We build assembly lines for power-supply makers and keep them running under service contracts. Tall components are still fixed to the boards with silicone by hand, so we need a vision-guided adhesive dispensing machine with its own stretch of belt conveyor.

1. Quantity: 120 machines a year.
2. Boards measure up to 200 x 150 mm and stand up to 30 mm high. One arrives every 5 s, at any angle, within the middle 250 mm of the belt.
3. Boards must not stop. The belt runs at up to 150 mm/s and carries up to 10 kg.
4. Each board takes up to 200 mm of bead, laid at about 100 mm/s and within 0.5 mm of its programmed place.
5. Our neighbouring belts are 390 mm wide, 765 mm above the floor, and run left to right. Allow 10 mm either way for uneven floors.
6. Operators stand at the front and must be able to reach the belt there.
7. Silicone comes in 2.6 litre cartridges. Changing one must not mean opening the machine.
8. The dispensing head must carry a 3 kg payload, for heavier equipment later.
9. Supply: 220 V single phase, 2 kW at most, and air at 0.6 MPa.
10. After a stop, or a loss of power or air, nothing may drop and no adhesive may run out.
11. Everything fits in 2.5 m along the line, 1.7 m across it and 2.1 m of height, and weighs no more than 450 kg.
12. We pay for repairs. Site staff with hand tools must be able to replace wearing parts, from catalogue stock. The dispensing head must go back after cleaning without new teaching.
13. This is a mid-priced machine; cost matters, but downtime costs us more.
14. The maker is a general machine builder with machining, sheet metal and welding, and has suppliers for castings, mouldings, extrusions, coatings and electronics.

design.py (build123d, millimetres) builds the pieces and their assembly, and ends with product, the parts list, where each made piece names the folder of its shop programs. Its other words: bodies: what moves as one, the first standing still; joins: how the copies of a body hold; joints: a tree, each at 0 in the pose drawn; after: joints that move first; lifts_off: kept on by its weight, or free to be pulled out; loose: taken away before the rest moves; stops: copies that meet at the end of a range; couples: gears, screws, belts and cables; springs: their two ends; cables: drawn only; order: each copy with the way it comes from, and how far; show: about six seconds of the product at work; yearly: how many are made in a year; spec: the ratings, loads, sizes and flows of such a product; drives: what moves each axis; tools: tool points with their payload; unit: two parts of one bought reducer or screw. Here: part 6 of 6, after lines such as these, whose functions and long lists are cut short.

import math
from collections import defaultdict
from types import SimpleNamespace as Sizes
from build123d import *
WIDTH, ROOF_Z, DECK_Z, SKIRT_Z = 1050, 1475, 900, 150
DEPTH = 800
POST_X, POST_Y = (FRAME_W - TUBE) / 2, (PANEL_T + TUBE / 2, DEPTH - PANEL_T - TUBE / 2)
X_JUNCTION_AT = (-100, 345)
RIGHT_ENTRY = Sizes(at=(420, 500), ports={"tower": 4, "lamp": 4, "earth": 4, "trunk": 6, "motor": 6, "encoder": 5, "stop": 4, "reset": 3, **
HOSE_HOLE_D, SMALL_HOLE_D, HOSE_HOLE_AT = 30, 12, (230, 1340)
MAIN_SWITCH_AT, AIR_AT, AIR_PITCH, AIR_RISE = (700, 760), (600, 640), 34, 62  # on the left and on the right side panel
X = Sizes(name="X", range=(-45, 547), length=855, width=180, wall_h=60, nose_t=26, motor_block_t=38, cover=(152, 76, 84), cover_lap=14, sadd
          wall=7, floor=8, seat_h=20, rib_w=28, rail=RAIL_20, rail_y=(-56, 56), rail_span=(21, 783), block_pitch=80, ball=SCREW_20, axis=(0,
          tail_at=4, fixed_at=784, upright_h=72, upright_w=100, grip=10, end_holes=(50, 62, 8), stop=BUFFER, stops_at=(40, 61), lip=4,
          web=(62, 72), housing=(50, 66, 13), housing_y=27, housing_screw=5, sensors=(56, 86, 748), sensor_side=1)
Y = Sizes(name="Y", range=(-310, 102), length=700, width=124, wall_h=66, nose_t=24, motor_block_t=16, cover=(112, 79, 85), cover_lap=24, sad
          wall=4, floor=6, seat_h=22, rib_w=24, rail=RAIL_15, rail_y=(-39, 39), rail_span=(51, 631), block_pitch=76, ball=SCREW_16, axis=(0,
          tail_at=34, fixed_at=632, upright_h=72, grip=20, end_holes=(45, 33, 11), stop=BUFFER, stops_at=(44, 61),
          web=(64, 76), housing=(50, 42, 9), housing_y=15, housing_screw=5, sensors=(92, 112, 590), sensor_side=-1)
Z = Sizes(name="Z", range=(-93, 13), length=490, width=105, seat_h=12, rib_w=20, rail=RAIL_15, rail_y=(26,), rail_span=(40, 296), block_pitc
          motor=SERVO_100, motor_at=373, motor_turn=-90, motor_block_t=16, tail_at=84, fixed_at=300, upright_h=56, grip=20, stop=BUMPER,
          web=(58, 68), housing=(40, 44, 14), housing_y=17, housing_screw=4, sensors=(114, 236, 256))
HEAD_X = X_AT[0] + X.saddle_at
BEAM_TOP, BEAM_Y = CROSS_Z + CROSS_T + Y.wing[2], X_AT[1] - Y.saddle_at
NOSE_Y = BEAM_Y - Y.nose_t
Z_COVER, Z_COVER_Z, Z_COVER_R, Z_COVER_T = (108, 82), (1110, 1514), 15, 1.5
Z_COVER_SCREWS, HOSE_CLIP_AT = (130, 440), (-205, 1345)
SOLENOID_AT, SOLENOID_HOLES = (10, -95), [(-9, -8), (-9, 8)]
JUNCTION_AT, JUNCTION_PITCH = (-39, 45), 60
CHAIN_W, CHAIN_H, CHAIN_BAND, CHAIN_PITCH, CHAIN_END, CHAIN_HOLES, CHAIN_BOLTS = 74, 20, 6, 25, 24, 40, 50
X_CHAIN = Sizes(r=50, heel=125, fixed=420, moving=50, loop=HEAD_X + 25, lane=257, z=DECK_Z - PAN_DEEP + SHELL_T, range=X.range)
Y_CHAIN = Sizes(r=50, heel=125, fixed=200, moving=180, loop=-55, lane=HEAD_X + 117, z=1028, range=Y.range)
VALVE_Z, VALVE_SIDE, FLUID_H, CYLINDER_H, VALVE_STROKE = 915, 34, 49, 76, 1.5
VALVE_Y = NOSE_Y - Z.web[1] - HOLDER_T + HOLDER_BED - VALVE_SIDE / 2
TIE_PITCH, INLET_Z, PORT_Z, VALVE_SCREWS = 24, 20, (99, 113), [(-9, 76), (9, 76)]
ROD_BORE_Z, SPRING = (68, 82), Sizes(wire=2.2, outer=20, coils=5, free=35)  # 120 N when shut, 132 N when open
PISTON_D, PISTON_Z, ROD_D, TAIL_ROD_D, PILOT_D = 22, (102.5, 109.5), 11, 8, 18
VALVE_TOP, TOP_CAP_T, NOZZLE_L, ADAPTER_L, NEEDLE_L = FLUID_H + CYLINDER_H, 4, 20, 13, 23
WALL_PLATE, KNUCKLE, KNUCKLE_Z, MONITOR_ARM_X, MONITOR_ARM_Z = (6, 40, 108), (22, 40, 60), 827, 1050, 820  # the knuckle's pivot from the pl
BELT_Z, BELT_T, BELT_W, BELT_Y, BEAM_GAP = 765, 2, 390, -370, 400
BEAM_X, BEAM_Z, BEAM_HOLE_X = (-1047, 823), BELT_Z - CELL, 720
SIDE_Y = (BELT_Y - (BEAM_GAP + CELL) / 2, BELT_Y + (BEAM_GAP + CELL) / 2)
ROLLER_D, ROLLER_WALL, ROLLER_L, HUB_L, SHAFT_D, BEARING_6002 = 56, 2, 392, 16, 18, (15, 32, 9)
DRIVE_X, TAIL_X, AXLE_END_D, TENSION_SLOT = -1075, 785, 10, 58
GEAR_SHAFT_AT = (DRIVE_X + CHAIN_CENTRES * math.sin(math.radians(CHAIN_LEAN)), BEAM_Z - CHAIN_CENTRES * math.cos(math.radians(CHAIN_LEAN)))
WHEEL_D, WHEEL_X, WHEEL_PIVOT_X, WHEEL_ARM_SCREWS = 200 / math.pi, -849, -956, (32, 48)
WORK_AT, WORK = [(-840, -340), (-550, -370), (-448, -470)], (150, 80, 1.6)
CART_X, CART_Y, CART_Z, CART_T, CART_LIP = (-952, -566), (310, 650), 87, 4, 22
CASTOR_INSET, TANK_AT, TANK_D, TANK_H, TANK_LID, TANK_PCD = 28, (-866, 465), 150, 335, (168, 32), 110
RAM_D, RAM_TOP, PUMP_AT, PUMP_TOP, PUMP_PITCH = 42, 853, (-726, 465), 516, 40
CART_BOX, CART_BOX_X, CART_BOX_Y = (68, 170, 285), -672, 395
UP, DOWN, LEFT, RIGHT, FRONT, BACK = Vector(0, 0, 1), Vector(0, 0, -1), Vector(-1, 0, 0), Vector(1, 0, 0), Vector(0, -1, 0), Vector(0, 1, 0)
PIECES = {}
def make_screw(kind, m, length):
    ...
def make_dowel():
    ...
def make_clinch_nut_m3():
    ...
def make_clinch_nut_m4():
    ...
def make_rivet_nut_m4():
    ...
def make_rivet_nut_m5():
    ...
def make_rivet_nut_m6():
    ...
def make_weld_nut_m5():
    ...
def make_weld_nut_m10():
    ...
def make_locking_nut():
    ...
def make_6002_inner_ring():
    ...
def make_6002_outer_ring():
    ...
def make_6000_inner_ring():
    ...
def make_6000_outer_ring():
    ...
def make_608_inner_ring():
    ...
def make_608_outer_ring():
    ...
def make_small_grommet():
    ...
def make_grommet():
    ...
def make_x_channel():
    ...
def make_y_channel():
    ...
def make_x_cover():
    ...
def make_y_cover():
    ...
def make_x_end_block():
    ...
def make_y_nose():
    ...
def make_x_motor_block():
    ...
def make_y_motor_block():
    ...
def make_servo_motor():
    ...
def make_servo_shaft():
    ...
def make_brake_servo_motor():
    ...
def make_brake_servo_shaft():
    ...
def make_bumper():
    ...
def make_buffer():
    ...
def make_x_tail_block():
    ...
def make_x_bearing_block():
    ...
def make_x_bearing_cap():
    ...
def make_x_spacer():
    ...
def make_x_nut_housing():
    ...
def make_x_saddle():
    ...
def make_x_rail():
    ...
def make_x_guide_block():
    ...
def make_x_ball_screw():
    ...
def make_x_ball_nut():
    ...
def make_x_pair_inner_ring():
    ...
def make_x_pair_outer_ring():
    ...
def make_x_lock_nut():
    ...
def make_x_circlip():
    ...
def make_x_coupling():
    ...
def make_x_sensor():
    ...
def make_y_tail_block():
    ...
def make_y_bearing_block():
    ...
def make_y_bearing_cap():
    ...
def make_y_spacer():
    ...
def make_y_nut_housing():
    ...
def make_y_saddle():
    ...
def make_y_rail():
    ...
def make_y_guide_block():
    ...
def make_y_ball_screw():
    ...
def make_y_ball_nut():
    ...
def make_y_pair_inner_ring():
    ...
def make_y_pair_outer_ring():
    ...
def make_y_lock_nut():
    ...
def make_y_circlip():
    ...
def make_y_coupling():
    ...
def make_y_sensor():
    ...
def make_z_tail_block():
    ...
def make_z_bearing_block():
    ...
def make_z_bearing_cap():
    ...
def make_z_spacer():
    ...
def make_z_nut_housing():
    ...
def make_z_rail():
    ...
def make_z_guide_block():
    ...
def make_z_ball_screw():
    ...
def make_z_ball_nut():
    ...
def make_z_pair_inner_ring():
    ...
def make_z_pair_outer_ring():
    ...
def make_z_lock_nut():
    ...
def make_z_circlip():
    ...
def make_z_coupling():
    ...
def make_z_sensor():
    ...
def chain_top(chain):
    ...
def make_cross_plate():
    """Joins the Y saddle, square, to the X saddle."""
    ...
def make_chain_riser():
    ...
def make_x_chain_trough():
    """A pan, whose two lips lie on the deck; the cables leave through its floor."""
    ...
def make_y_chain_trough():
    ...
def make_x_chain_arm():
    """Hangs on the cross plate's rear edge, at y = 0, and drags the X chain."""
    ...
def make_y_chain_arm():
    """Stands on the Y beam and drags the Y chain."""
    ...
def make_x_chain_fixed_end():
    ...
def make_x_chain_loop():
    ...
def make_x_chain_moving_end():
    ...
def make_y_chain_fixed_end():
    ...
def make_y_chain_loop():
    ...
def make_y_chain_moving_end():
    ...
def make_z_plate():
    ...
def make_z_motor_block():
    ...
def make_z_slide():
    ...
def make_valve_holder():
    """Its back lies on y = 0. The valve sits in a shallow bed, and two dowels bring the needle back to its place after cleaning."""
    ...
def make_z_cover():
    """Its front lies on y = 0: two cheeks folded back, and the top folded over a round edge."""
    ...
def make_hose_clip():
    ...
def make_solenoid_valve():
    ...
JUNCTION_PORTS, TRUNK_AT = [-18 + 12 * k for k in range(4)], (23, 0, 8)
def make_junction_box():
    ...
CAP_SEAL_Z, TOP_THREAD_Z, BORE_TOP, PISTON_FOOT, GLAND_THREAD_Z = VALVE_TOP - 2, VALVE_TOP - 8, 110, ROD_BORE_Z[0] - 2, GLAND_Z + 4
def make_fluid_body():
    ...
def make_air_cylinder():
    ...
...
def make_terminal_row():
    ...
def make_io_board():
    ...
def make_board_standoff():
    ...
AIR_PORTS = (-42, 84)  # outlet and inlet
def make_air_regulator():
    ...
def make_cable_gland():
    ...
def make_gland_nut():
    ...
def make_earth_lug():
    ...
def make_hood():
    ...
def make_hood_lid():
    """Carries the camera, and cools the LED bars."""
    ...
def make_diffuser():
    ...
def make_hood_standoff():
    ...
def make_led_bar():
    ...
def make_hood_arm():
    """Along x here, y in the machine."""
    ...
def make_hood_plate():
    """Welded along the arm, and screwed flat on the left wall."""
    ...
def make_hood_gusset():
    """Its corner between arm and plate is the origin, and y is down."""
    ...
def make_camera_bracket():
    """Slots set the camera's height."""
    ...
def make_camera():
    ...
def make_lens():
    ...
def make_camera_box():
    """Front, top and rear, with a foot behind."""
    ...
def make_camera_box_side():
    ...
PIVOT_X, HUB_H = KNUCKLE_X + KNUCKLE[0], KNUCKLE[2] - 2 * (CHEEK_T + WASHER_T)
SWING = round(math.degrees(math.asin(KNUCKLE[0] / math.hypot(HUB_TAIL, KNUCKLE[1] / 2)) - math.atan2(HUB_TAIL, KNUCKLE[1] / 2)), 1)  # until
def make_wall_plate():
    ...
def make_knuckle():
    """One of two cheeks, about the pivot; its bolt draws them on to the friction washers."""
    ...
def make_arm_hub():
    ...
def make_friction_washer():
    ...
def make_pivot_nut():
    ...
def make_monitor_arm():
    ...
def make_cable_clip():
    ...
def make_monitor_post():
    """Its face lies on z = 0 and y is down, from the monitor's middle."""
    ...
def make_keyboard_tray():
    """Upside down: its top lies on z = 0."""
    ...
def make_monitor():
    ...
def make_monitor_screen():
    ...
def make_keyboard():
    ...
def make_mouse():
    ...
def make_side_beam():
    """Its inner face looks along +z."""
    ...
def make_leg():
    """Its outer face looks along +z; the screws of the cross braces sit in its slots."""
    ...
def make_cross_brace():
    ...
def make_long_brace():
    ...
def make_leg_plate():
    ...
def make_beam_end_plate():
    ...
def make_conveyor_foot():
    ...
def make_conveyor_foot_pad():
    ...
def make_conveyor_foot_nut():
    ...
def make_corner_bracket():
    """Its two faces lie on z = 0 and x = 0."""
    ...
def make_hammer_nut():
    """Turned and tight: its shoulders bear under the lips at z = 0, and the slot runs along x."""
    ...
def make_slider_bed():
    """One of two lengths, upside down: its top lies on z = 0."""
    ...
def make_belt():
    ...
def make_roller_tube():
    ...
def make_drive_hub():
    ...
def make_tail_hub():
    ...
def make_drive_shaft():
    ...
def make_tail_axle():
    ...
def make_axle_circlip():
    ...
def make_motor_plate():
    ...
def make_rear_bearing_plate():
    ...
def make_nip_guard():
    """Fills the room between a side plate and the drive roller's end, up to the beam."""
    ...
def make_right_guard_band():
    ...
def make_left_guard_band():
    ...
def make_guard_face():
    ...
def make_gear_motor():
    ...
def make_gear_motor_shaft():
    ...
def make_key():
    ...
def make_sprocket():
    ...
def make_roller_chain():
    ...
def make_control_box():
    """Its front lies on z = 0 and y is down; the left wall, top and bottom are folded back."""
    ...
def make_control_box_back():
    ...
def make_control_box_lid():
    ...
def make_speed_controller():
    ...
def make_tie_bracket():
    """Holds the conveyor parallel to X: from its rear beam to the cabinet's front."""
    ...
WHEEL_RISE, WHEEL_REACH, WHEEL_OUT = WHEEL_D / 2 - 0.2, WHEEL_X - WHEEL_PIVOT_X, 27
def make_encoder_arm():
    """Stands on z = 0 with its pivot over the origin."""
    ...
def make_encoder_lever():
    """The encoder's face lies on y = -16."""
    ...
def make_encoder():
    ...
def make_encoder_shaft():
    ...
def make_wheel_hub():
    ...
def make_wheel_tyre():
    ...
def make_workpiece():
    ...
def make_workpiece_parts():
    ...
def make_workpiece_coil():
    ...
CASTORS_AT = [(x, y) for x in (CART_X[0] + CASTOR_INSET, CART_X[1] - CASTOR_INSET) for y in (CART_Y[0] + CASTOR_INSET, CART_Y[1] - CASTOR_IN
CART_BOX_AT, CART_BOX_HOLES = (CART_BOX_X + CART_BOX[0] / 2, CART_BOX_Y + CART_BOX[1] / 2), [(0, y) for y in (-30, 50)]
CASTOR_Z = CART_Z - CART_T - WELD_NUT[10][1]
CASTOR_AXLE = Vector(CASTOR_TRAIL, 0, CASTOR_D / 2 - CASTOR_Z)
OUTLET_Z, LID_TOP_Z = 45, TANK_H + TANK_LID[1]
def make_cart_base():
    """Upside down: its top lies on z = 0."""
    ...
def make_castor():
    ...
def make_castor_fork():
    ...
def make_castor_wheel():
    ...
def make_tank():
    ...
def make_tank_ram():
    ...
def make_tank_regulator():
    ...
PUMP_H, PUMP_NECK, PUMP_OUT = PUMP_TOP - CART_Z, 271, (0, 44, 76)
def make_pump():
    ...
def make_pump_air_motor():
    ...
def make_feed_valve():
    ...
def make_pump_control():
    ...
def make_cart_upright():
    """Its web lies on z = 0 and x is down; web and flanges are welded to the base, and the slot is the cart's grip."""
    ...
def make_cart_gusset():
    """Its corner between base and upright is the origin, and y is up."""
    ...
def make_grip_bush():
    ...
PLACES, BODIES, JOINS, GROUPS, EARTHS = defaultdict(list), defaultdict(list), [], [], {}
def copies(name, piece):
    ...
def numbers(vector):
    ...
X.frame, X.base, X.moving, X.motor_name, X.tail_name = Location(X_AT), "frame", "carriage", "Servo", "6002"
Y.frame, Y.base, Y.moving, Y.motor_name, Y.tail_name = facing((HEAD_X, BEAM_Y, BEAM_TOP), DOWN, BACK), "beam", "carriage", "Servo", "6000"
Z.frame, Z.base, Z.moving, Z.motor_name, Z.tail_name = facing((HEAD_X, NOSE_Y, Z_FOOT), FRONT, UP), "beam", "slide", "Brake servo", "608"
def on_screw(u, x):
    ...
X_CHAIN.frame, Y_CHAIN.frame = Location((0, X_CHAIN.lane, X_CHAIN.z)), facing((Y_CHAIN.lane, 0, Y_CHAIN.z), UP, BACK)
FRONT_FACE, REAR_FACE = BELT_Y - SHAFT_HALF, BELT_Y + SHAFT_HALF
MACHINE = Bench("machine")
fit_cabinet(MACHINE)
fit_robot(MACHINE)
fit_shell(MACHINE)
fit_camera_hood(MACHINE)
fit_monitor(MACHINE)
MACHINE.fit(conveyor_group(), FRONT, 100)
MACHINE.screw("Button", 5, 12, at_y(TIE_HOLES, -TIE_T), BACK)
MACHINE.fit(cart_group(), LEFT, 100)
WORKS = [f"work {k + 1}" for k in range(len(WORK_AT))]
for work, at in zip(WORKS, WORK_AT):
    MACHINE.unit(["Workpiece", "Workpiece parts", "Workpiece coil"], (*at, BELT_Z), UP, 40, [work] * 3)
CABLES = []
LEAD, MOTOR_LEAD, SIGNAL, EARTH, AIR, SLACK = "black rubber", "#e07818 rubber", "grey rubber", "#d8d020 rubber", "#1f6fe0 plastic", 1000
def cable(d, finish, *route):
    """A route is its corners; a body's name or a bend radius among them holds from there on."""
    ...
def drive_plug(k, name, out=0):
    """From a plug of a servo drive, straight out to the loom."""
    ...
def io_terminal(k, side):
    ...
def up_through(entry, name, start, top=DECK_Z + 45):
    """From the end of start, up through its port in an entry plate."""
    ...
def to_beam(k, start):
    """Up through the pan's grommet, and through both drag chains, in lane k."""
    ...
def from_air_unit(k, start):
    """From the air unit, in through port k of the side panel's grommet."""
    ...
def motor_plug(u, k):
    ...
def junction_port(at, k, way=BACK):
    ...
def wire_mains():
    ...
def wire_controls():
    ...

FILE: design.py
def wire_robot():
    top = chain_top(Y_CHAIN) - CHAIN_H / 2
    for k, (d, finish, plug) in enumerate(((6, MOTOR_LEAD, "motor"), (5, LEAD, "encoder"))):
        x_plug, y_plug, z_plug = (motor_plug(u, k) for u in (X, Y, Z))
        cable(d, finish, *up_through(RIGHT_ENTRY, plug, drive_plug(0, plug, 60)), (x_plug.X - 30 * k, 230, DECK_Z + 45), (x_plug.X - 30 * k, 180, x_plug.Z + 30), x_plug + UP * 30, x_plug)
        cable(d, finish, *to_beam(4 + k, drive_plug(1, plug, 60)), (HEAD_X + 10 + 8 * k, 420, top), y_plug + UP * (top - y_plug.Z), y_plug)
        behind = Vector(z_plug.X + 4, NOSE_Y + 26 + 8 * k, z_plug.Z)
        cable(d, finish, *to_beam(2 + k, drive_plug(2, plug, 60)), (behind.X, behind.Y, top), behind, (behind.X, z_plug.Y + 8, z_plug.Z))
    on_deck, on_beam = (*X_JUNCTION_AT, DECK_Z), (HEAD_X + JUNCTION_AT[0], JUNCTION_AT[1], BEAM_TOP)
    trunk = Vector(on_deck) + Vector(TRUNK_AT).rotate(Axis.Z, 90)
    cable(6, SIGNAL, *up_through(RIGHT_ENTRY, "trunk", io_terminal(6, DOWN)), (300, 450, trunk.Z), (trunk.X, 420, trunk.Z), trunk)
    for k, end in enumerate(X.sensor_ends):
        port = junction_port(on_deck, (6, 7, 0)[k], LEFT)
        cable(3, LEAD, end, (end.X, port.Y, end.Z), port + UP * (end.Z - port.Z), port)
    trunk, (*way, last) = Vector(on_beam) + TRUNK_AT, to_beam(0, io_terminal(7, DOWN))
    cable(5, SIGNAL, *way, (HEAD_X + 26, last[1], top), (HEAD_X + 26, 105, top), (HEAD_X + 26, trunk.Y, trunk.Z), trunk)
    for k, end in enumerate(Y.sensor_ends):
        port = junction_port(on_beam, 2 + 2 * k)
        cable(3, LEAD, "beam", end, end + LEFT * 12, (end.X - 12, end.Y, top), (end.X - 12 + 10 * (k == 2), port.Y, top), port + UP * (top - port.Z), port)
    for k, end in enumerate(Z.sensor_ends):
        port = junction_port(on_beam, (0, 1, 3)[k])
        cable(3, LEAD, "beam", end, end + BACK * (12 + 4 * k), (end.X, end.Y + 12 + 4 * k, top + 4 * k), port + UP * (top + 4 * k - port.Z), port)
    solenoid, port = Vector(HEAD_X + SOLENOID_AT[0], SOLENOID_AT[1], BEAM_TOP + 9), junction_port(on_beam, 5)
    cable(3, LEAD, "beam", solenoid + (0, 74, 0), solenoid + (0, 100, 0), (solenoid.X, solenoid.Y + 100, top + 8), (solenoid.X, port.Y, top + 8), port + UP * 23, port)

    outlet, inlet = (Vector(WIDTH / 2 + 30, AIR_AT[0] - dy, AIR_AT[1]) for dy in AIR_PORTS)
    cable(8, AIR, (inlet.X, DEPTH, 4), (inlet.X, inlet.Y - 45, 4), inlet + FRONT * 45, inlet)
    cable(6, AIR, *to_beam(1, from_air_unit(0, outlet)), (HEAD_X - 14, -20, top), (solenoid.X - 62, -50, solenoid.Z + 12), solenoid + LEFT * 62, solenoid + LEFT * 31.5)
    for k, (finish, z) in enumerate(zip(("#dfe4e0 plastic", AIR), PORT_Z)):
        start, fitting = solenoid + (31.5, 19 * k - 9.5, 0), Vector(HEAD_X + VALVE_SIDE / 2 + 19, VALVE_Y, VALVE_Z + z)
        x = HEAD_X + 62 + 7 * k
        cable(6, finish, "beam", start, (x, start.Y, start.Z), (x, -205, start.Z), SLACK, (x, -215, 990), "slide", (x - 8, -240, 850 + 10 * k), (HEAD_X + 122, VALVE_Y, 890 + 10 * k), fitting + RIGHT * (62 + 6 * k), fitting)


def pipe_adhesive():
    outlet, grommet_at = Vector(PUMP_AT[0], PUMP_AT[1] + PUMP_OUT[1], CART_Z + PUMP_OUT[2]), Vector(-WIDTH / 2, *HOSE_HOLE_AT)
    clip = Vector(HEAD_X - Z_COVER[0] / 2 - 7.5, *HOSE_CLIP_AT)
    lean = Vector(-math.sin(math.radians(ELBOW_LEAN)), 0, math.cos(math.radians(ELBOW_LEAN)))
    elbow = Vector(HEAD_X, VALVE_Y - VALVE_SIDE / 2 - ELBOW_OUT, VALVE_Z + INLET_Z) + lean * ELBOW_L
    cable(12, "#50565a rubber", outlet, SLACK, outlet + BACK * 80, (-900, 595, 260), (-985, 500, 640), (-820, 310, 1010), 40, grommet_at + LEFT * 24, grommet_at + RIGHT * 44,
          (-510, 190, 1200), (-510, 170, 1010), (-510, 70, 1010), (-510, 70, 1305), (-450, 10, 1335),  # this loop pays out as X and Y travel
          "beam", clip + BACK * 90, 42, clip + FRONT * 55, (-422, -268, 1390), SLACK, (-480, -275, 1260), "slide", (-470, -285, 1110), elbow + lean * 60, elbow)
    control = Vector(CART_BOX_X, CART_BOX_Y + 30, CART_Z + 60)
    motor, regulator = Vector(PUMP_AT[0] + 46, PUMP_AT[1], PUMP_TOP - 30), Vector(TANK_AT[0] - 60, TANK_AT[1] - 28, CART_Z + LID_TOP_Z + 50)
    knob = Vector(CART_BOX_AT[0] - 12, CART_BOX_AT[1] - 30, CART_Z + CART_BOX[2] + 24)
    cable(6, "#dfe4e0 plastic", knob, SLACK, (knob.X, knob.Y, motor.Z), motor)
    cable(6, "#dfe4e0 plastic", control, SLACK, control + (-25, -10, 0), (-765, 355, 130), (-935, 370, 200), (-980, 425, 380), regulator + LEFT * 45, regulator)
    top, ram = regulator + (16, 0, 50), Vector(TANK_AT[0] - RAM_D / 2 - 14, TANK_AT[1], RAM_TOP - 36)
    cable(6, "#dfe4e0 plastic", top, SLACK, top + UP * 120, ram + LEFT * 30 + DOWN * 70, ram + LEFT * 30, ram)
    cable(8, AIR, (CART_BOX_AT[0], 790, 4), (CART_BOX_AT[0], 690, 4), (CART_BOX_AT[0], 690, control.Z), (CART_BOX_AT[0], CART_BOX_Y + CART_BOX[1], control.Z))


wire_mains()
wire_controls()
wire_robot()
pipe_adhesive()

if __name__ == "__main__":
    assembly = Compound(children=[
        *copies("Corner post", make_corner_post()),  # Corner post
        *copies("Side rail", make_side_rail()),  # Side rail
        *copies("Middle post", make_middle_post()),  # Middle post
        *copies("Top rail", make_top_rail()),  # Top rail
        *copies("Cross rail", make_cross_rail()),  # Cross rail
        *copies("Mounting bar", make_mounting_bar()),  # Mounting bar
        *copies("Foot plate", make_foot_plate()),  # Foot plate
        *copies("Rivet nut m5", make_rivet_nut_m5()),  # Rivet nut m5
        *copies("Rivet nut m6", make_rivet_nut_m6()),  # Rivet nut m6
        *copies("Rivet nut m4", make_rivet_nut_m4()),  # Rivet nut m4
        *copies("Earth lug", make_earth_lug()),  # Earth lug
        *copies("Button screw M4x10", make_screw("Button", 4, 10)),  # Button screw M4x10
        *copies("Cabinet foot", make_cabinet_foot()),  # Cabinet foot
        *copies("Cabinet foot pad", make_cabinet_foot_pad()),  # Cabinet foot pad
        *copies("Cabinet foot nut", make_cabinet_foot_nut()),  # Cabinet foot nut
        *copies("Floor", make_floor()),  # Floor
        *copies("Button screw M5x12", make_screw("Button", 5, 12)),  # Button screw M5x12
        *copies("Cable gland", make_cable_gland()),  # Cable gland
        *copies("Gland nut", make_gland_nut()),  # Gland nut
        *copies("Backplate", make_backplate()),  # Backplate
        *copies("Clinch nut m4", make_clinch_nut_m4()),  # Clinch nut m4
        *copies("Clinch nut m3", make_clinch_nut_m3()),  # Clinch nut m3
        *copies("Servo drive", make_servo_drive()),  # Servo drive
        *copies("Button screw M4x6", make_screw("Button", 4, 6)),  # Button screw M4x6
        *copies("Small servo drive", make_small_servo_drive()),  # Small servo drive
        *copies("Power supply", make_power_supply()),  # Power supply
        *copies("Computer", make_computer()),  # Computer
        *copies("Mains filter", make_mains_filter()),  # Mains filter
        *copies("Din rail", make_din_rail()),  # Din rail
        *copies("Breaker", make_breaker()),  # Breaker
        *copies("Contactor", make_contactor()),  # Contactor
        *copies("Safety relay", make_safety_relay()),  # Safety relay
        *copies("Terminal row", make_terminal_row()),  # Terminal row
        *copies("Board standoff", make_board_standoff()),  # Board standoff
        *copies("Io board", make_io_board()),  # Io board
        *copies("Button screw M3x6", make_screw("Button", 3, 6)),  # Button screw M3x6
        *copies("Deck", make_deck()),  # Deck
        *copies("Deck screw", make_deck_screw()),  # Deck screw
        *copies("Left entry plate", make_left_entry_plate()),  # Left entry plate
        *copies("Right entry plate", make_right_entry_plate()),  # Right entry plate
        *copies("Door switch", make_door_switch()),  # Door switch
        *copies("Button screw M3x8", make_screw("Button", 3, 8)),  # Button screw M3x8
        *copies("Front panel", make_front_panel()),  # Front panel
        *copies("Cable bush", make_cable_bush()),  # Cable bush
        *copies("Button screw M6x16", make_screw("Button", 6, 16)),  # Button screw M6x16
        *copies("Button screw M6x8", make_screw("Button", 6, 8)),  # Button screw M6x8
        *copies("Side panel", make_side_panel()),  # Side panel
        *copies("Locking nut", make_locking_nut()),  # Locking nut
        *copies("Main switch knob", make_main_switch_knob()),  # Main switch knob
        *copies("Main switch block", make_main_switch_block()),  # Main switch block
        *copies("Filter fan", make_filter_fan()),  # Filter fan
        *copies("Panel grommet", make_panel_grommet()),  # Panel grommet
        *copies("Blanking grommet", make_blanking_grommet()),  # Blanking grommet
        *copies("Air regulator", make_air_regulator()),  # Air regulator
        *copies("Button screw M4x8", make_screw("Button", 4, 8)),  # Button screw M4x8
        *copies("Rear panel", make_rear_panel()),  # Rear panel
        *copies("Dowel", make_dowel()),  # Dowel
        *copies("X channel", make_x_channel()),  # X channel
        *copies("X rail", make_x_rail()),  # X rail
        *copies("Cap screw M5x20", make_screw("Cap", 5, 20)),  # Cap screw M5x20
        *copies("X guide block", make_x_guide_block()),  # X guide block
        *copies("X bearing block", make_x_bearing_block()),  # X bearing block
        *copies("X pair outer ring", make_x_pair_outer_ring()),  # X pair outer ring
        *copies("X pair inner ring", make_x_pair_inner_ring()),  # X pair inner ring
        *copies("X bearing cap", make_x_bearing_cap()),  # X bearing cap
        *copies("Cap screw M4x12", make_screw("Cap", 4, 12)),  # Cap screw M4x12
        *copies("Buffer", make_buffer()),  # Buffer
        *copies("X tail block", make_x_tail_block()),  # X tail block
        *copies("X ball screw", make_x_ball_screw()),  # X ball screw
        *copies("X ball nut", make_x_ball_nut()),  # X ball nut
        *copies("X nut housing", make_x_nut_housing()),  # X nut housing
        *copies("Cap screw M5x16", make_screw("Cap", 5, 16)),  # Cap screw M5x16
        *copies("X spacer", make_x_spacer()),  # X spacer
        *copies("X lock nut", make_x_lock_nut()),  # X lock nut
        *copies("6002 outer ring", make_6002_outer_ring()),  # 6002 outer ring
        *copies("6002 inner ring", make_6002_inner_ring()),  # 6002 inner ring
        *copies("X circlip", make_x_circlip()),  # X circlip
        *copies("Cap screw M6x20", make_screw("Cap", 6, 20)),  # Cap screw M6x20
        *copies("X saddle", make_x_saddle()),  # X saddle
        *copies("Cap screw M5x12", make_screw("Cap", 5, 12)),  # Cap screw M5x12
        *copies("X motor block", make_x_motor_block()),  # X motor block
        *copies("X end block", make_x_end_block()),  # X end block
        *copies("Servo motor", make_servo_motor()),  # Servo motor
        *copies("Servo shaft", make_servo_shaft()),  # Servo shaft
        *copies("X coupling", make_x_coupling()),  # X coupling
        *copies("X sensor", make_x_sensor()),  # X sensor
        *copies("X cover", make_x_cover()),  # X cover
        *copies("Button screw M4x16", make_screw("Button", 4, 16)),  # Button screw M4x16
        *copies("X chain trough", make_x_chain_trough()),  # X chain trough
        *copies("X chain fixed end", make_x_chain_fixed_end()),  # X chain fixed end
        *copies("X chain loop", make_x_chain_loop()),  # X chain loop
        *copies("X chain moving end", make_x_chain_moving_end()),  # X chain moving end
        *copies("Button screw M4x12", make_screw("Button", 4, 12)),  # Button screw M4x12
        *copies("Grommet", make_grommet()),  # Grommet
        *copies("Junction box", make_junction_box()),  # Junction box
        *copies("Cross plate", make_cross_plate()),  # Cross plate
        *copies("Chain riser", make_chain_riser()),  # Chain riser
        *copies("X chain arm", make_x_chain_arm()),  # X chain arm
        *copies("Cap screw M4x10", make_screw("Cap", 4, 10)),  # Cap screw M4x10
        *copies("Cap screw M6x16", make_screw("Cap", 6, 16)),  # Cap screw M6x16
        *copies("Y channel", make_y_channel()),  # Y channel
        *copies("Y rail", make_y_rail()),  # Y rail
        *copies("Cap screw M4x20", make_screw("Cap", 4, 20)),  # Cap screw M4x20
        *copies("Y guide block", make_y_guide_block()),  # Y guide block
        *copies("Y bearing block", make_y_bearing_block()),  # Y bearing block
        *copies("Y pair outer ring", make_y_pair_outer_ring()),  # Y pair outer ring
        *copies("Y pair inner ring", make_y_pair_inner_ring()),  # Y pair inner ring
        *copies("Y bearing cap", make_y_bearing_cap()),  # Y bearing cap
        *copies("Y tail block", make_y_tail_block()),  # Y tail block
        *copies("Y ball screw", make_y_ball_screw()),  # Y ball screw
        *copies("Y ball nut", make_y_ball_nut()),  # Y ball nut
        *copies("Y nut housing", make_y_nut_housing()),  # Y nut housing
        *copies("Cap screw M4x16", make_screw("Cap", 4, 16)),  # Cap screw M4x16
        *copies("Y spacer", make_y_spacer()),  # Y spacer
        *copies("Y lock nut", make_y_lock_nut()),  # Y lock nut
        *copies("6000 outer ring", make_6000_outer_ring()),  # 6000 outer ring
        *copies("6000 inner ring", make_6000_inner_ring()),  # 6000 inner ring
        *copies("Y circlip", make_y_circlip()),  # Y circlip
        *copies("Cap screw M6x30", make_screw("Cap", 6, 30)),  # Cap screw M6x30
        *copies("Y saddle", make_y_saddle()),  # Y saddle
        *copies("Cap screw M5x14", make_screw("Cap", 5, 14)),  # Cap screw M5x14
        *copies("Y motor block", make_y_motor_block()),  # Y motor block
        *copies("Y nose", make_y_nose()),  # Y nose
        *copies("Y coupling", make_y_coupling()),  # Y coupling
        *copies("Y sensor", make_y_sensor()),  # Y sensor
        *copies("Y cover", make_y_cover()),  # Y cover
        *copies("Cap screw M6x40", make_screw("Cap", 6, 40)),  # Cap screw M6x40
        *copies("Y chain trough", make_y_chain_trough()),  # Y chain trough
        *copies("Y chain fixed end", make_y_chain_fixed_end()),  # Y chain fixed end
        *copies("Y chain loop", make_y_chain_loop()),  # Y chain loop
        *copies("Y chain moving end", make_y_chain_moving_end()),  # Y chain moving end
        *copies("Y chain arm", make_y_chain_arm()),  # Y chain arm
        *copies("Cap screw M4x8", make_screw("Cap", 4, 8)),  # Cap screw M4x8
        *copies("Solenoid valve", make_solenoid_valve()),  # Solenoid valve
        *copies("Cap screw M3x25", make_screw("Cap", 3, 25)),  # Cap screw M3x25
        *copies("Z plate", make_z_plate()),  # Z plate
        *copies("Z rail", make_z_rail()),  # Z rail
        *copies("Z guide block", make_z_guide_block()),  # Z guide block
        *copies("Z bearing block", make_z_bearing_block()),  # Z bearing block
        *copies("Z pair outer ring", make_z_pair_outer_ring()),  # Z pair outer ring
        *copies("Z pair inner ring", make_z_pair_inner_ring()),  # Z pair inner ring
        *copies("Z bearing cap", make_z_bearing_cap()),  # Z bearing cap
        *copies("Cap screw M3x12", make_screw("Cap", 3, 12)),  # Cap screw M3x12
        *copies("Bumper", make_bumper()),  # Bumper
        *copies("Z tail block", make_z_tail_block()),  # Z tail block
        *copies("Z ball screw", make_z_ball_screw()),  # Z ball screw
        *copies("Z ball nut", make_z_ball_nut()),  # Z ball nut
        *copies("Z nut housing", make_z_nut_housing()),  # Z nut housing
        *copies("Z spacer", make_z_spacer()),  # Z spacer
        *copies("Z lock nut", make_z_lock_nut()),  # Z lock nut
        *copies("608 outer ring", make_608_outer_ring()),  # 608 outer ring
        *copies("608 inner ring", make_608_inner_ring()),  # 608 inner ring
        *copies("Z circlip", make_z_circlip()),  # Z circlip
        *copies("Z motor block", make_z_motor_block()),  # Z motor block
        *copies("Cap screw M5x30", make_screw("Cap", 5, 30)),  # Cap screw M5x30
        *copies("Brake servo motor", make_brake_servo_motor()),  # Brake servo motor
        *copies("Brake servo shaft", make_brake_servo_shaft()),  # Brake servo shaft
        *copies("Z coupling", make_z_coupling()),  # Z coupling
        *copies("Z sensor", make_z_sensor()),  # Z sensor
        *copies("Z slide", make_z_slide()),  # Z slide
        *copies("Cap screw M4x25", make_screw("Cap", 4, 25)),  # Cap screw M4x25
        *copies("Piston", make_piston()),  # Piston
        *copies("Rod o ring", make_rod_o_ring()),  # Rod o ring
        *copies("Piston o ring", make_piston_o_ring()),  # Piston o ring
        *copies("Tail o ring", make_tail_o_ring()),  # Tail o ring
        *copies("Top cap", make_top_cap()),  # Top cap
        *copies("Cap o ring", make_cap_o_ring()),  # Cap o ring
        *copies("Fluid body", make_fluid_body()),  # Fluid body
        *copies("Seal housing", make_seal_housing()),  # Seal housing
        *copies("Stem o ring", make_stem_o_ring()),  # Stem o ring
        *copies("Housing o ring", make_housing_o_ring()),  # Housing o ring
        *copies("Packing nut", make_packing_nut()),  # Packing nut
        *copies("Valve seat", make_valve_seat()),  # Valve seat
        *copies("Valve stem", make_valve_stem()),  # Valve stem
        *copies("Air cylinder", make_air_cylinder()),  # Air cylinder
        *copies("Cap screw M3x35", make_screw("Cap", 3, 35)),  # Cap screw M3x35
        *copies("Valve spring", make_valve_spring()),  # Valve spring
        *copies("Stroke adjuster", make_stroke_adjuster()),  # Stroke adjuster
        *copies("Set screw M6x8", make_screw("Set", 6, 8)),  # Set screw M6x8
        *copies("Nozzle cap", make_nozzle_cap()),  # Nozzle cap
        *copies("Luer adapter", make_luer_adapter()),  # Luer adapter
        *copies("Needle", make_needle()),  # Needle
        *copies("Air fitting", make_air_fitting()),  # Air fitting
        *copies("Fluid elbow", make_fluid_elbow()),  # Fluid elbow
        *copies("Valve holder", make_valve_holder()),  # Valve holder
        *copies("Z cover", make_z_cover()),  # Z cover
        *copies("Hose clip", make_hose_clip()),  # Hose clip
        *copies("Button screw M3x5", make_screw("Button", 3, 5)),  # Button screw M3x5
        *copies("Surround", make_surround()),  # Surround
        *copies("Lamp bracket", make_lamp_bracket()),  # Lamp bracket
        *copies("Header", make_header()),  # Header
        *copies("Rear post", make_rear_post()),  # Rear post
        *copies("Left wall", make_left_wall()),  # Left wall
        *copies("Fixed leaf", make_fixed_leaf()),  # Fixed leaf
        *copies("Right wall", make_right_wall()),  # Right wall
        *copies("Weld nut m5", make_weld_nut_m5()),  # Weld nut m5
        *copies("Cabinet lamp", make_cabinet_lamp()),  # Cabinet lamp
        *copies("Magnetic catch", make_magnetic_catch()),  # Magnetic catch
        *copies("Stop ring", make_stop_ring()),  # Stop ring
        *copies("Legend ring", make_legend_ring()),  # Legend ring
        *copies("Stop button", make_stop_button()),  # Stop button
        *copies("Red button", make_red_button()),  # Red button
        *copies("Plain button", make_plain_button()),  # Plain button
        *copies("Green button", make_green_button()),  # Green button
        *copies("Blue button", make_blue_button()),  # Blue button
        *copies("Stop contacts", make_stop_contacts()),  # Stop contacts
        *copies("Button nut", make_button_nut()),  # Button nut
        *copies("Small grommet", make_small_grommet()),  # Small grommet
        *copies("Tower pole", make_tower_pole()),  # Tower pole
        *copies("Tower lens", make_tower_lens()),  # Tower lens
        *copies("Motor hatch", make_motor_hatch()),  # Motor hatch
        *copies("Hatch", make_hatch()),  # Hatch
        *copies("Door", make_door()),  # Door
        *copies("Door pull", make_door_pull()),  # Door pull
        *copies("Door magnet", make_door_magnet()),  # Door magnet
        *copies("Hinge fixed leaf", make_hinge_fixed_leaf()),  # Hinge fixed leaf
        *copies("Hinge door leaf", make_hinge_door_leaf()),  # Hinge door leaf
        *copies("Camera box", make_camera_box()),  # Camera box
        *copies("Camera box side", make_camera_box_side()),  # Camera box side
        *copies("Hood lid", make_hood_lid()),  # Hood lid
        *copies("Led bar", make_led_bar()),  # Led bar
        *copies("Camera bracket", make_camera_bracket()),  # Camera bracket
        *copies("Camera", make_camera()),  # Camera
        *copies("Cap screw M3x6", make_screw("Cap", 3, 6)),  # Cap screw M3x6
        *copies("Lens", make_lens()),  # Lens
        *copies("Hood arm", make_hood_arm()),  # Hood arm
        *copies("Hood plate", make_hood_plate()),  # Hood plate
        *copies("Hood gusset", make_hood_gusset()),  # Hood gusset
        *copies("Hood", make_hood()),  # Hood
        *copies("Diffuser", make_diffuser()),  # Diffuser
        *copies("Hood standoff", make_hood_standoff()),  # Hood standoff
        *copies("Button screw M5x10", make_screw("Button", 5, 10)),  # Button screw M5x10
        *copies("Wall plate", make_wall_plate()),  # Wall plate
        *copies("Knuckle", make_knuckle()),  # Knuckle
        *copies("Button screw M6x20", make_screw("Button", 6, 20)),  # Button screw M6x20
        *copies("Arm hub", make_arm_hub()),  # Arm hub
        *copies("Monitor arm", make_monitor_arm()),  # Monitor arm
        *copies("Monitor post", make_monitor_post()),  # Monitor post
        *copies("Cable clip", make_cable_clip()),  # Cable clip
        *copies("Button screw M5x16", make_screw("Button", 5, 16)),  # Button screw M5x16
        *copies("Friction washer", make_friction_washer()),  # Friction washer

        *copies("Cap screw M10x80", make_screw("Cap", 10, 80)),  # Cap screw M10x80
        *copies("Pivot nut", make_pivot_nut()),  # Pivot nut
        *copies("Keyboard tray", make_keyboard_tray()),  # Keyboard tray
        *copies("Monitor", make_monitor()),  # Monitor
        *copies("Monitor screen", make_monitor_screen()),  # Monitor screen
        *copies("Keyboard", make_keyboard()),  # Keyboard
        *copies("Mouse", make_mouse()),  # Mouse
        *copies("Leg", make_leg()),  # Leg
        *copies("Cross brace", make_cross_brace()),  # Cross brace
        *copies("Cap screw M8x35", make_screw("Cap", 8, 35)),  # Cap screw M8x35
        *copies("Leg plate", make_leg_plate()),  # Leg plate
        *copies("Cap screw M8x20", make_screw("Cap", 8, 20)),  # Cap screw M8x20
        *copies("Conveyor foot", make_conveyor_foot()),  # Conveyor foot
        *copies("Conveyor foot pad", make_conveyor_foot_pad()),  # Conveyor foot pad
        *copies("Conveyor foot nut", make_conveyor_foot_nut()),  # Conveyor foot nut
        *copies("Hammer nut", make_hammer_nut()),  # Hammer nut
        *copies("Corner bracket", make_corner_bracket()),  # Corner bracket
        *copies("Button screw M6x12", make_screw("Button", 6, 12)),  # Button screw M6x12
        *copies("Long brace", make_long_brace()),  # Long brace
        *copies("Side beam", make_side_beam()),  # Side beam
        *copies("Slider bed", make_slider_bed()),  # Slider bed
        *copies("Button screw M6x10", make_screw("Button", 6, 10)),  # Button screw M6x10
        *copies("Roller tube", make_roller_tube()),  # Roller tube
        *copies("Tail axle", make_tail_axle()),  # Tail axle
        *copies("Tail hub", make_tail_hub()),  # Tail hub
        *copies("Axle circlip", make_axle_circlip()),  # Axle circlip
        *copies("Beam end plate", make_beam_end_plate()),  # Beam end plate
        *copies("Button screw M8x20", make_screw("Button", 8, 20)),  # Button screw M8x20
        *copies("Hex screw M5x50", make_screw("Hex", 5, 50)),  # Hex screw M5x50
        *copies("Rear bearing plate", make_rear_bearing_plate()),  # Rear bearing plate
        *copies("Nip guard", make_nip_guard()),  # Nip guard
        *copies("Motor plate", make_motor_plate()),  # Motor plate
        *copies("Gear motor", make_gear_motor()),  # Gear motor
        *copies("Gear motor shaft", make_gear_motor_shaft()),  # Gear motor shaft
        *copies("Drive shaft", make_drive_shaft()),  # Drive shaft
        *copies("Drive hub", make_drive_hub()),  # Drive hub
        *copies("Belt", make_belt()),  # Belt
        *copies("Key", make_key()),  # Key
        *copies("Sprocket", make_sprocket()),  # Sprocket
        *copies("Set screw M5x6", make_screw("Set", 5, 6)),  # Set screw M5x6
        *copies("Roller chain", make_roller_chain()),  # Roller chain
        *copies("Guard face", make_guard_face()),  # Guard face
        *copies("Right guard band", make_right_guard_band()),  # Right guard band
        *copies("Left guard band", make_left_guard_band()),  # Left guard band
        *copies("Control box", make_control_box()),  # Control box
        *copies("Control box back", make_control_box_back()),  # Control box back
        *copies("Control box lid", make_control_box_lid()),  # Control box lid
        *copies("Speed controller", make_speed_controller()),  # Speed controller
        *copies("Encoder arm", make_encoder_arm()),  # Encoder arm
        *copies("Encoder lever", make_encoder_lever()),  # Encoder lever
        *copies("Encoder", make_encoder()),  # Encoder
        *copies("Encoder shaft", make_encoder_shaft()),  # Encoder shaft
        *copies("Cap screw M3x10", make_screw("Cap", 3, 10)),  # Cap screw M3x10
        *copies("Wheel hub", make_wheel_hub()),  # Wheel hub
        *copies("Wheel tyre", make_wheel_tyre()),  # Wheel tyre
        *copies("Tie bracket", make_tie_bracket()),  # Tie bracket
        *copies("Cart base", make_cart_base()),  # Cart base
        *copies("Weld nut m10", make_weld_nut_m10()),  # Weld nut m10
        *copies("Cart upright", make_cart_upright()),  # Cart upright
        *copies("Cart gusset", make_cart_gusset()),  # Cart gusset
        *copies("Grip bush", make_grip_bush()),  # Grip bush
        *copies("Castor", make_castor()),  # Castor
        *copies("Castor fork", make_castor_fork()),  # Castor fork
        *copies("Castor wheel", make_castor_wheel()),  # Castor wheel
        *copies("Tank", make_tank()),  # Tank
        *copies("Tank ram", make_tank_ram()),  # Tank ram
        *copies("Tank regulator", make_tank_regulator()),  # Tank regulator
        *copies("Cap screw M8x12", make_screw("Cap", 8, 12)),  # Cap screw M8x12
        *copies("Feed valve", make_feed_valve()),  # Feed valve
        *copies("Pump", make_pump()),  # Pump
        *copies("Pump air motor", make_pump_air_motor()),  # Pump air motor
        *copies("Pump control", make_pump_control()),  # Pump control
        *copies("Cap screw M6x10", make_screw("Cap", 6, 10)),  # Cap screw M6x10
        *copies("Workpiece", make_workpiece()),  # Workpiece
        *copies("Workpiece parts", make_workpiece_parts()),  # Workpiece parts
        *copies("Workpiece coil", make_workpiece_coil()),  # Workpiece coil
    ])

NEEDLE_TIP = [HEAD_X, VALVE_Y, VALVE_Z - NOZZLE_L - ADAPTER_L - NEEDLE_L]
AXES = [(X, "frame", "carriage", RIGHT, 1), (Y, "carriage", "beam", BACK, -1), (Z, "beam", "slide", UP, 1)]
BELT_PER_DEGREE = math.radians(ROLLER_D / 2 + BELT_T)
BELT_SPEED, BEAD_IN, BEAD_Z, CLEAR_Z = 160, 6, -90, -40


def work_cycle():
    """The belt runs on. The needle follows each workpiece, lays a bead along its front edge and one end, and lifts."""
    steps, fed = [{"light": True, "seconds": 0.1}], 0
    along, across = (size / 2 - BEAD_IN for size in WORK[:2])

    def run(seconds, work, x, y, z, valve):
        nonlocal fed
        fed += round(BELT_SPEED * seconds)
        x, y = (0, 0) if work is None else (WORK_AT[work][0] + fed + x - HEAD_X, WORK_AT[work][1] + y - VALVE_Y)
        belt = {"gear shaft": round(fed / BELT_PER_DEGREE), **{name: fed for name in WORKS}}
        steps.append({"move": {"X": x, "Y": y, "Z": z, "valve": valve, **belt}, "seconds": seconds, "steady": True})

    for work, approach in ((2, 1.3), (1, 0.45), (0, 0.55)):
        run(approach, work, along, -across, CLEAR_Z, 0)
        run(0.15, work, along, -across, BEAD_Z, VALVE_STROKE)
        run(0.55, work, -along, -across, BEAD_Z, VALVE_STROKE)
        run(0.3, work, -along, across, BEAD_Z, VALVE_STROKE)
        run(0.15, work, -along, across, CLEAR_Z, 0)
    run(0.7, None, 0, 0, 0, 0)
    return steps


def screw_point(u):
    return numbers((u.frame * on_screw(u, u.fixed_at)).position)


def hinge(name, on, at, axis, **more):
    return {"name": name, "type": "hinge", "on": on, "moves": name, "at": numbers(at), "axis": numbers(axis), **more}


product = {
    "name": "Vision-guided adhesive dispensing gantry",
    "yearly": 120,
    "pieces": PIECES,
    "bodies": dict(BODIES),
    "joins": JOINS,
    "joints": [
        *[{"name": u.name, "type": "slide", "on": on, "moves": moves, "at": screw_point(u), "axis": numbers(way), "range": list(u.range)} for u, on, moves, way, _ in AXES],
        *[hinge(f"{u.name} screw", u.base, screw_point(u), way) for u, _, _, way, _ in AXES],
        {"name": "valve", "type": "slide", "on": "slide", "moves": "stem", "at": [HEAD_X, VALVE_Y, VALVE_Z + PISTON_FOOT], "axis": [0, 0, -1], "range": [0, VALVE_STROKE]},
        hinge("gear shaft", "frame", (GEAR_SHAFT_AT[0], FRONT_FACE, GEAR_SHAFT_AT[1]), BACK),
        hinge("drive roller", "frame", (DRIVE_X, BELT_Y, BEAM_Z), BACK),
        hinge("tail roller", "frame", (TAIL_X, BELT_Y, BEAM_Z), BACK),
        hinge("encoder lever", "frame", (WHEEL_PIVOT_X, SIDE_Y[1], BELT_Z + WHEEL_RISE), FRONT, range=[0, 30], holds_by="hand"),
        hinge("measuring wheel", "encoder lever", (WHEEL_X, SIDE_Y[1] - WHEEL_OUT, BELT_Z + WHEEL_RISE), BACK),
        hinge("monitor", "frame", (PIVOT_X, POST_Y[0], KNUCKLE_Z), UP, range=[-SWING, SWING], holds_by=["Friction washer-1", "Knuckle-1"]),
        *[hinge(f"castor {k}", "frame", (*at, CASTOR_Z), UP) for k, at in enumerate(CASTORS_AT, 1)],
        *[hinge(f"castor wheel {k}", f"castor {k}", CASTOR_AXLE + (*at, CASTOR_Z), BACK) for k, at in enumerate(CASTORS_AT, 1)],
        *[hinge(name, "frame", (side * HINGE_X, DEPTH + HINGE_PIN_H + 0.2, LEAF_Z), DOWN * side, range=[0, 170], holds_by=[f"Magnetic catch-{k}", f"Door-{k}"])
          for k, name, side in ((1, "left door", -1), (2, "right door", 1))],
        *[{"name": work, "type": "slide", "on": "frame", "moves": work, "at": [*at, BELT_Z], "axis": [1, 0, 0], "range": [0, 1100], "loose": True, "after": {ahead: 1100 for ahead in WORKS[k + 1:]}}
          for k, (work, at) in enumerate(zip(WORKS, WORK_AT))],
        *[{"name": f"{u.name} chain", "type": "slide", "on": on, "moves": f"{u.name} chain", "at": numbers((chain.frame * Pos(chain.loop, 0, 0)).position), "axis": numbers(way), "range": [end / 2 for end in u.range], "lifts_off": True}
          for (u, on, _, way, _), chain in zip(AXES, (X_CHAIN, Y_CHAIN))],
    ],
    "stops": [
        *[{"joint": u.name, "at": at, "between": [bumper, piece]} for u, hand, pieces in ((X, 1, ["X saddle-1"] * 2), (Y, -1, ["Y saddle-1"] * 2), (Z, 1, ["Z nut housing-1", "Z slide-1"]))
          for at, (bumper, *_), piece in zip(u.range[::hand], (u.near_bumpers, u.far_bumpers), pieces)],
        *[{"joint": "monitor", "at": at, "between": ["Arm hub-1", "Wall plate-1"]} for at in (-SWING, SWING)],
        {"joint": "encoder lever", "at": 0, "between": ["Wheel tyre-1", "Belt-1"]},
        {"joint": "valve", "at": 0, "between": ["Valve stem-1", "Valve seat-1"]},
        {"joint": "valve", "at": VALVE_STROKE, "between": ["Stroke adjuster-1", "Top cap-1"]},
    ],
    "couples": [
        *[{"follows": f"{u.name} screw", "drive": u.name, "ratio": -hand * 360 / u.ball.lead, "between": [f"{u.name} ball screw-1", f"{u.name} ball nut-1"], "unit": True} for u, *_, hand in AXES],
        *[{"follows": f"{n} chain", "drive": n, "ratio": 0.5, "cable": True} for n in "XY"],
        {"follows": "drive roller", "drive": "gear shaft", "between": ["Sprocket-1", "Sprocket-2"], "belt": "Roller chain-1"},
        {"follows": "tail roller", "drive": "drive roller", "between": ["Roller tube-1", "Roller tube-2"], "belt": "Belt-1"},
        {"follows": "measuring wheel", "drive": "drive roller", "ratio": -round((ROLLER_D + 2 * BELT_T) / WHEEL_D, 4), "between": ["Wheel tyre-1", "Roller tube-2"], "belt": "Belt-1", "crossed": True},  # it rides on the belt's outer face
    ],
    "springs": [{"copy": "Valve spring-1", "from": ["slide", [HEAD_X, VALVE_Y, VALVE_Z + ROD_BORE_Z[1]]], "to": ["stem", [HEAD_X, VALVE_Y, VALVE_Z + PISTON_Z[0]]]}],
    # A screw gives torque x 2 pi x 0.9 / lead. The belt runs at up to 170 mm/s.
    # At 0.6 MPa air opens the valve with 198 N against its spring, and helps to shut it with 171 N. The spring's 120 N alone hold it shut against adhesive at 2 MPa, 76 N at most.
    "drives": [
        {"joint": "X", "by": X.servo, "rated": 360, "peak": 1080, "speed": 800},
        {"joint": "Y", "by": Y.servo, "rated": 360, "peak": 1080, "speed": 800},
        {"joint": "Z", "by": Z.servo, "rated": 180, "peak": 540, "speed": 500, "brake": True},
        {"joint": "valve", "by": ["Air cylinder-1", "Piston-1"], "rated": 140, "peak": 170, "speed": 150},
        {"joint": "gear shaft", "by": ["Gear motor-1", "Gear motor shaft-1"], "rated": 15, "peak": 15, "speed": 324},
    ],
    "tools": [{"on": "Needle-1", "at": NEEDLE_TIP, "payload_kg": 3}],
    # Electrics
    # 220 V, 10 A: cord through the floor's gland -> main switch on the left side -> C10 breaker with 30 mA trip -> 10 A filter -> terminal row.
    #   Frame, backplate, both side panels, rear panel, both rear posts of the shell, the conveyor's control box and its lid each have an earth wire and a screw of their own, on bare metal.
    #   From the row, always on: the 24 V supply and the monitor. Through two 18 A contactors in series: the three servo amplifiers and the conveyor's speed controller.
    #   X and Y servo, 2.8 A, 8.4 A peak: a 10 A amplifier each. Z servo, 1.1 A, 3.3 A peak: a 5.8 A amplifier, which switches 24 V from the safety relay to the brake, 0.3 A.
    #   Each has an orange motor cable, 4 x 0.75 mm2 (Z: and the brake pair), and a black encoder cable; those of Y and Z run through both drag chains, at a radius of 8 diameters.
    #   Belt motor, 1 A, with its earth and tachometer: the speed controller, by one cable from the box on the leg. It runs only while the I/O board feeds its run input.
    # 24 V, 6.5 A, of which 4.8 A are drawn: computer 2 A, I/O board 1.5 A behind its 3 A fuse; two fans 0.35 A, and safety relay with contactors and brake 0.9 A, from the row's fused terminals.
    #   Computer: a command cable to each amplifier; camera, by Ethernet with its 48 V, and a trigger lead whose pulse latches the belt's count; belt encoder, by the slack cable under the conveyor;
    #   monitor; 5 V keyboard and mouse; a 30-way cable to the I/O board.
    #   I/O board, inputs: six buttons, safety relay, air pressure switch, adhesive level; home and both limits of X by the trunk of the deck's junction box, of Y and Z by that of the beam's.
    #   I/O board, outputs of up to 0.2 A: the valve's solenoid by the beam's trunk, pump control, belt run, three tower colours, three button lamps. Unswitched: cabinet lamp and the hood's four LED bars.
    # Stop: either stop button opens both channels of the safety relay, and so does either rear door, by its lower and its upper switch. At once that cuts the brake's 24 V,
    #   and opens the return of the solenoid, pump and belt outputs, so the valve shuts. The computer reads the relay, clears its outputs, brakes X and Y and holds Z. After 0.1 s the delayed contacts drop both contactors, so servos and belt lose their supply.
    #   The blue button resets the relay if both contactors have opened; nothing moves until the green button starts the cycle.
    # Air, 0.6 MPa: shut-off valve and filter regulator on the right side -> both drag chains -> 5/2 solenoid valve -> the cylinder's two ports. The cart has its own inlet; its 10:1 pump is set to 0.2 MPa.
    "cables": CABLES,
    "order": GROUPS + MACHINE.steps,
    "show": work_cycle(),
    "spec": {
        "grams": 370000,
        "volts": 220, "watts": 2000,
        "flows": [{"of": "adhesive", "bar": 20, "in": [HEAD_X, VALVE_Y - VALVE_SIDE / 2 - 3, VALVE_Z + INLET_Z], "out": [*NEEDLE_TIP[:2], NEEDLE_TIP[2] + 3], "open": {"valve": VALVE_STROKE}, "shut": {"valve": 0}, "bore": 1}],
        "loads": [{"in": "Air cylinder-1", "bar": 6}],
    },
}
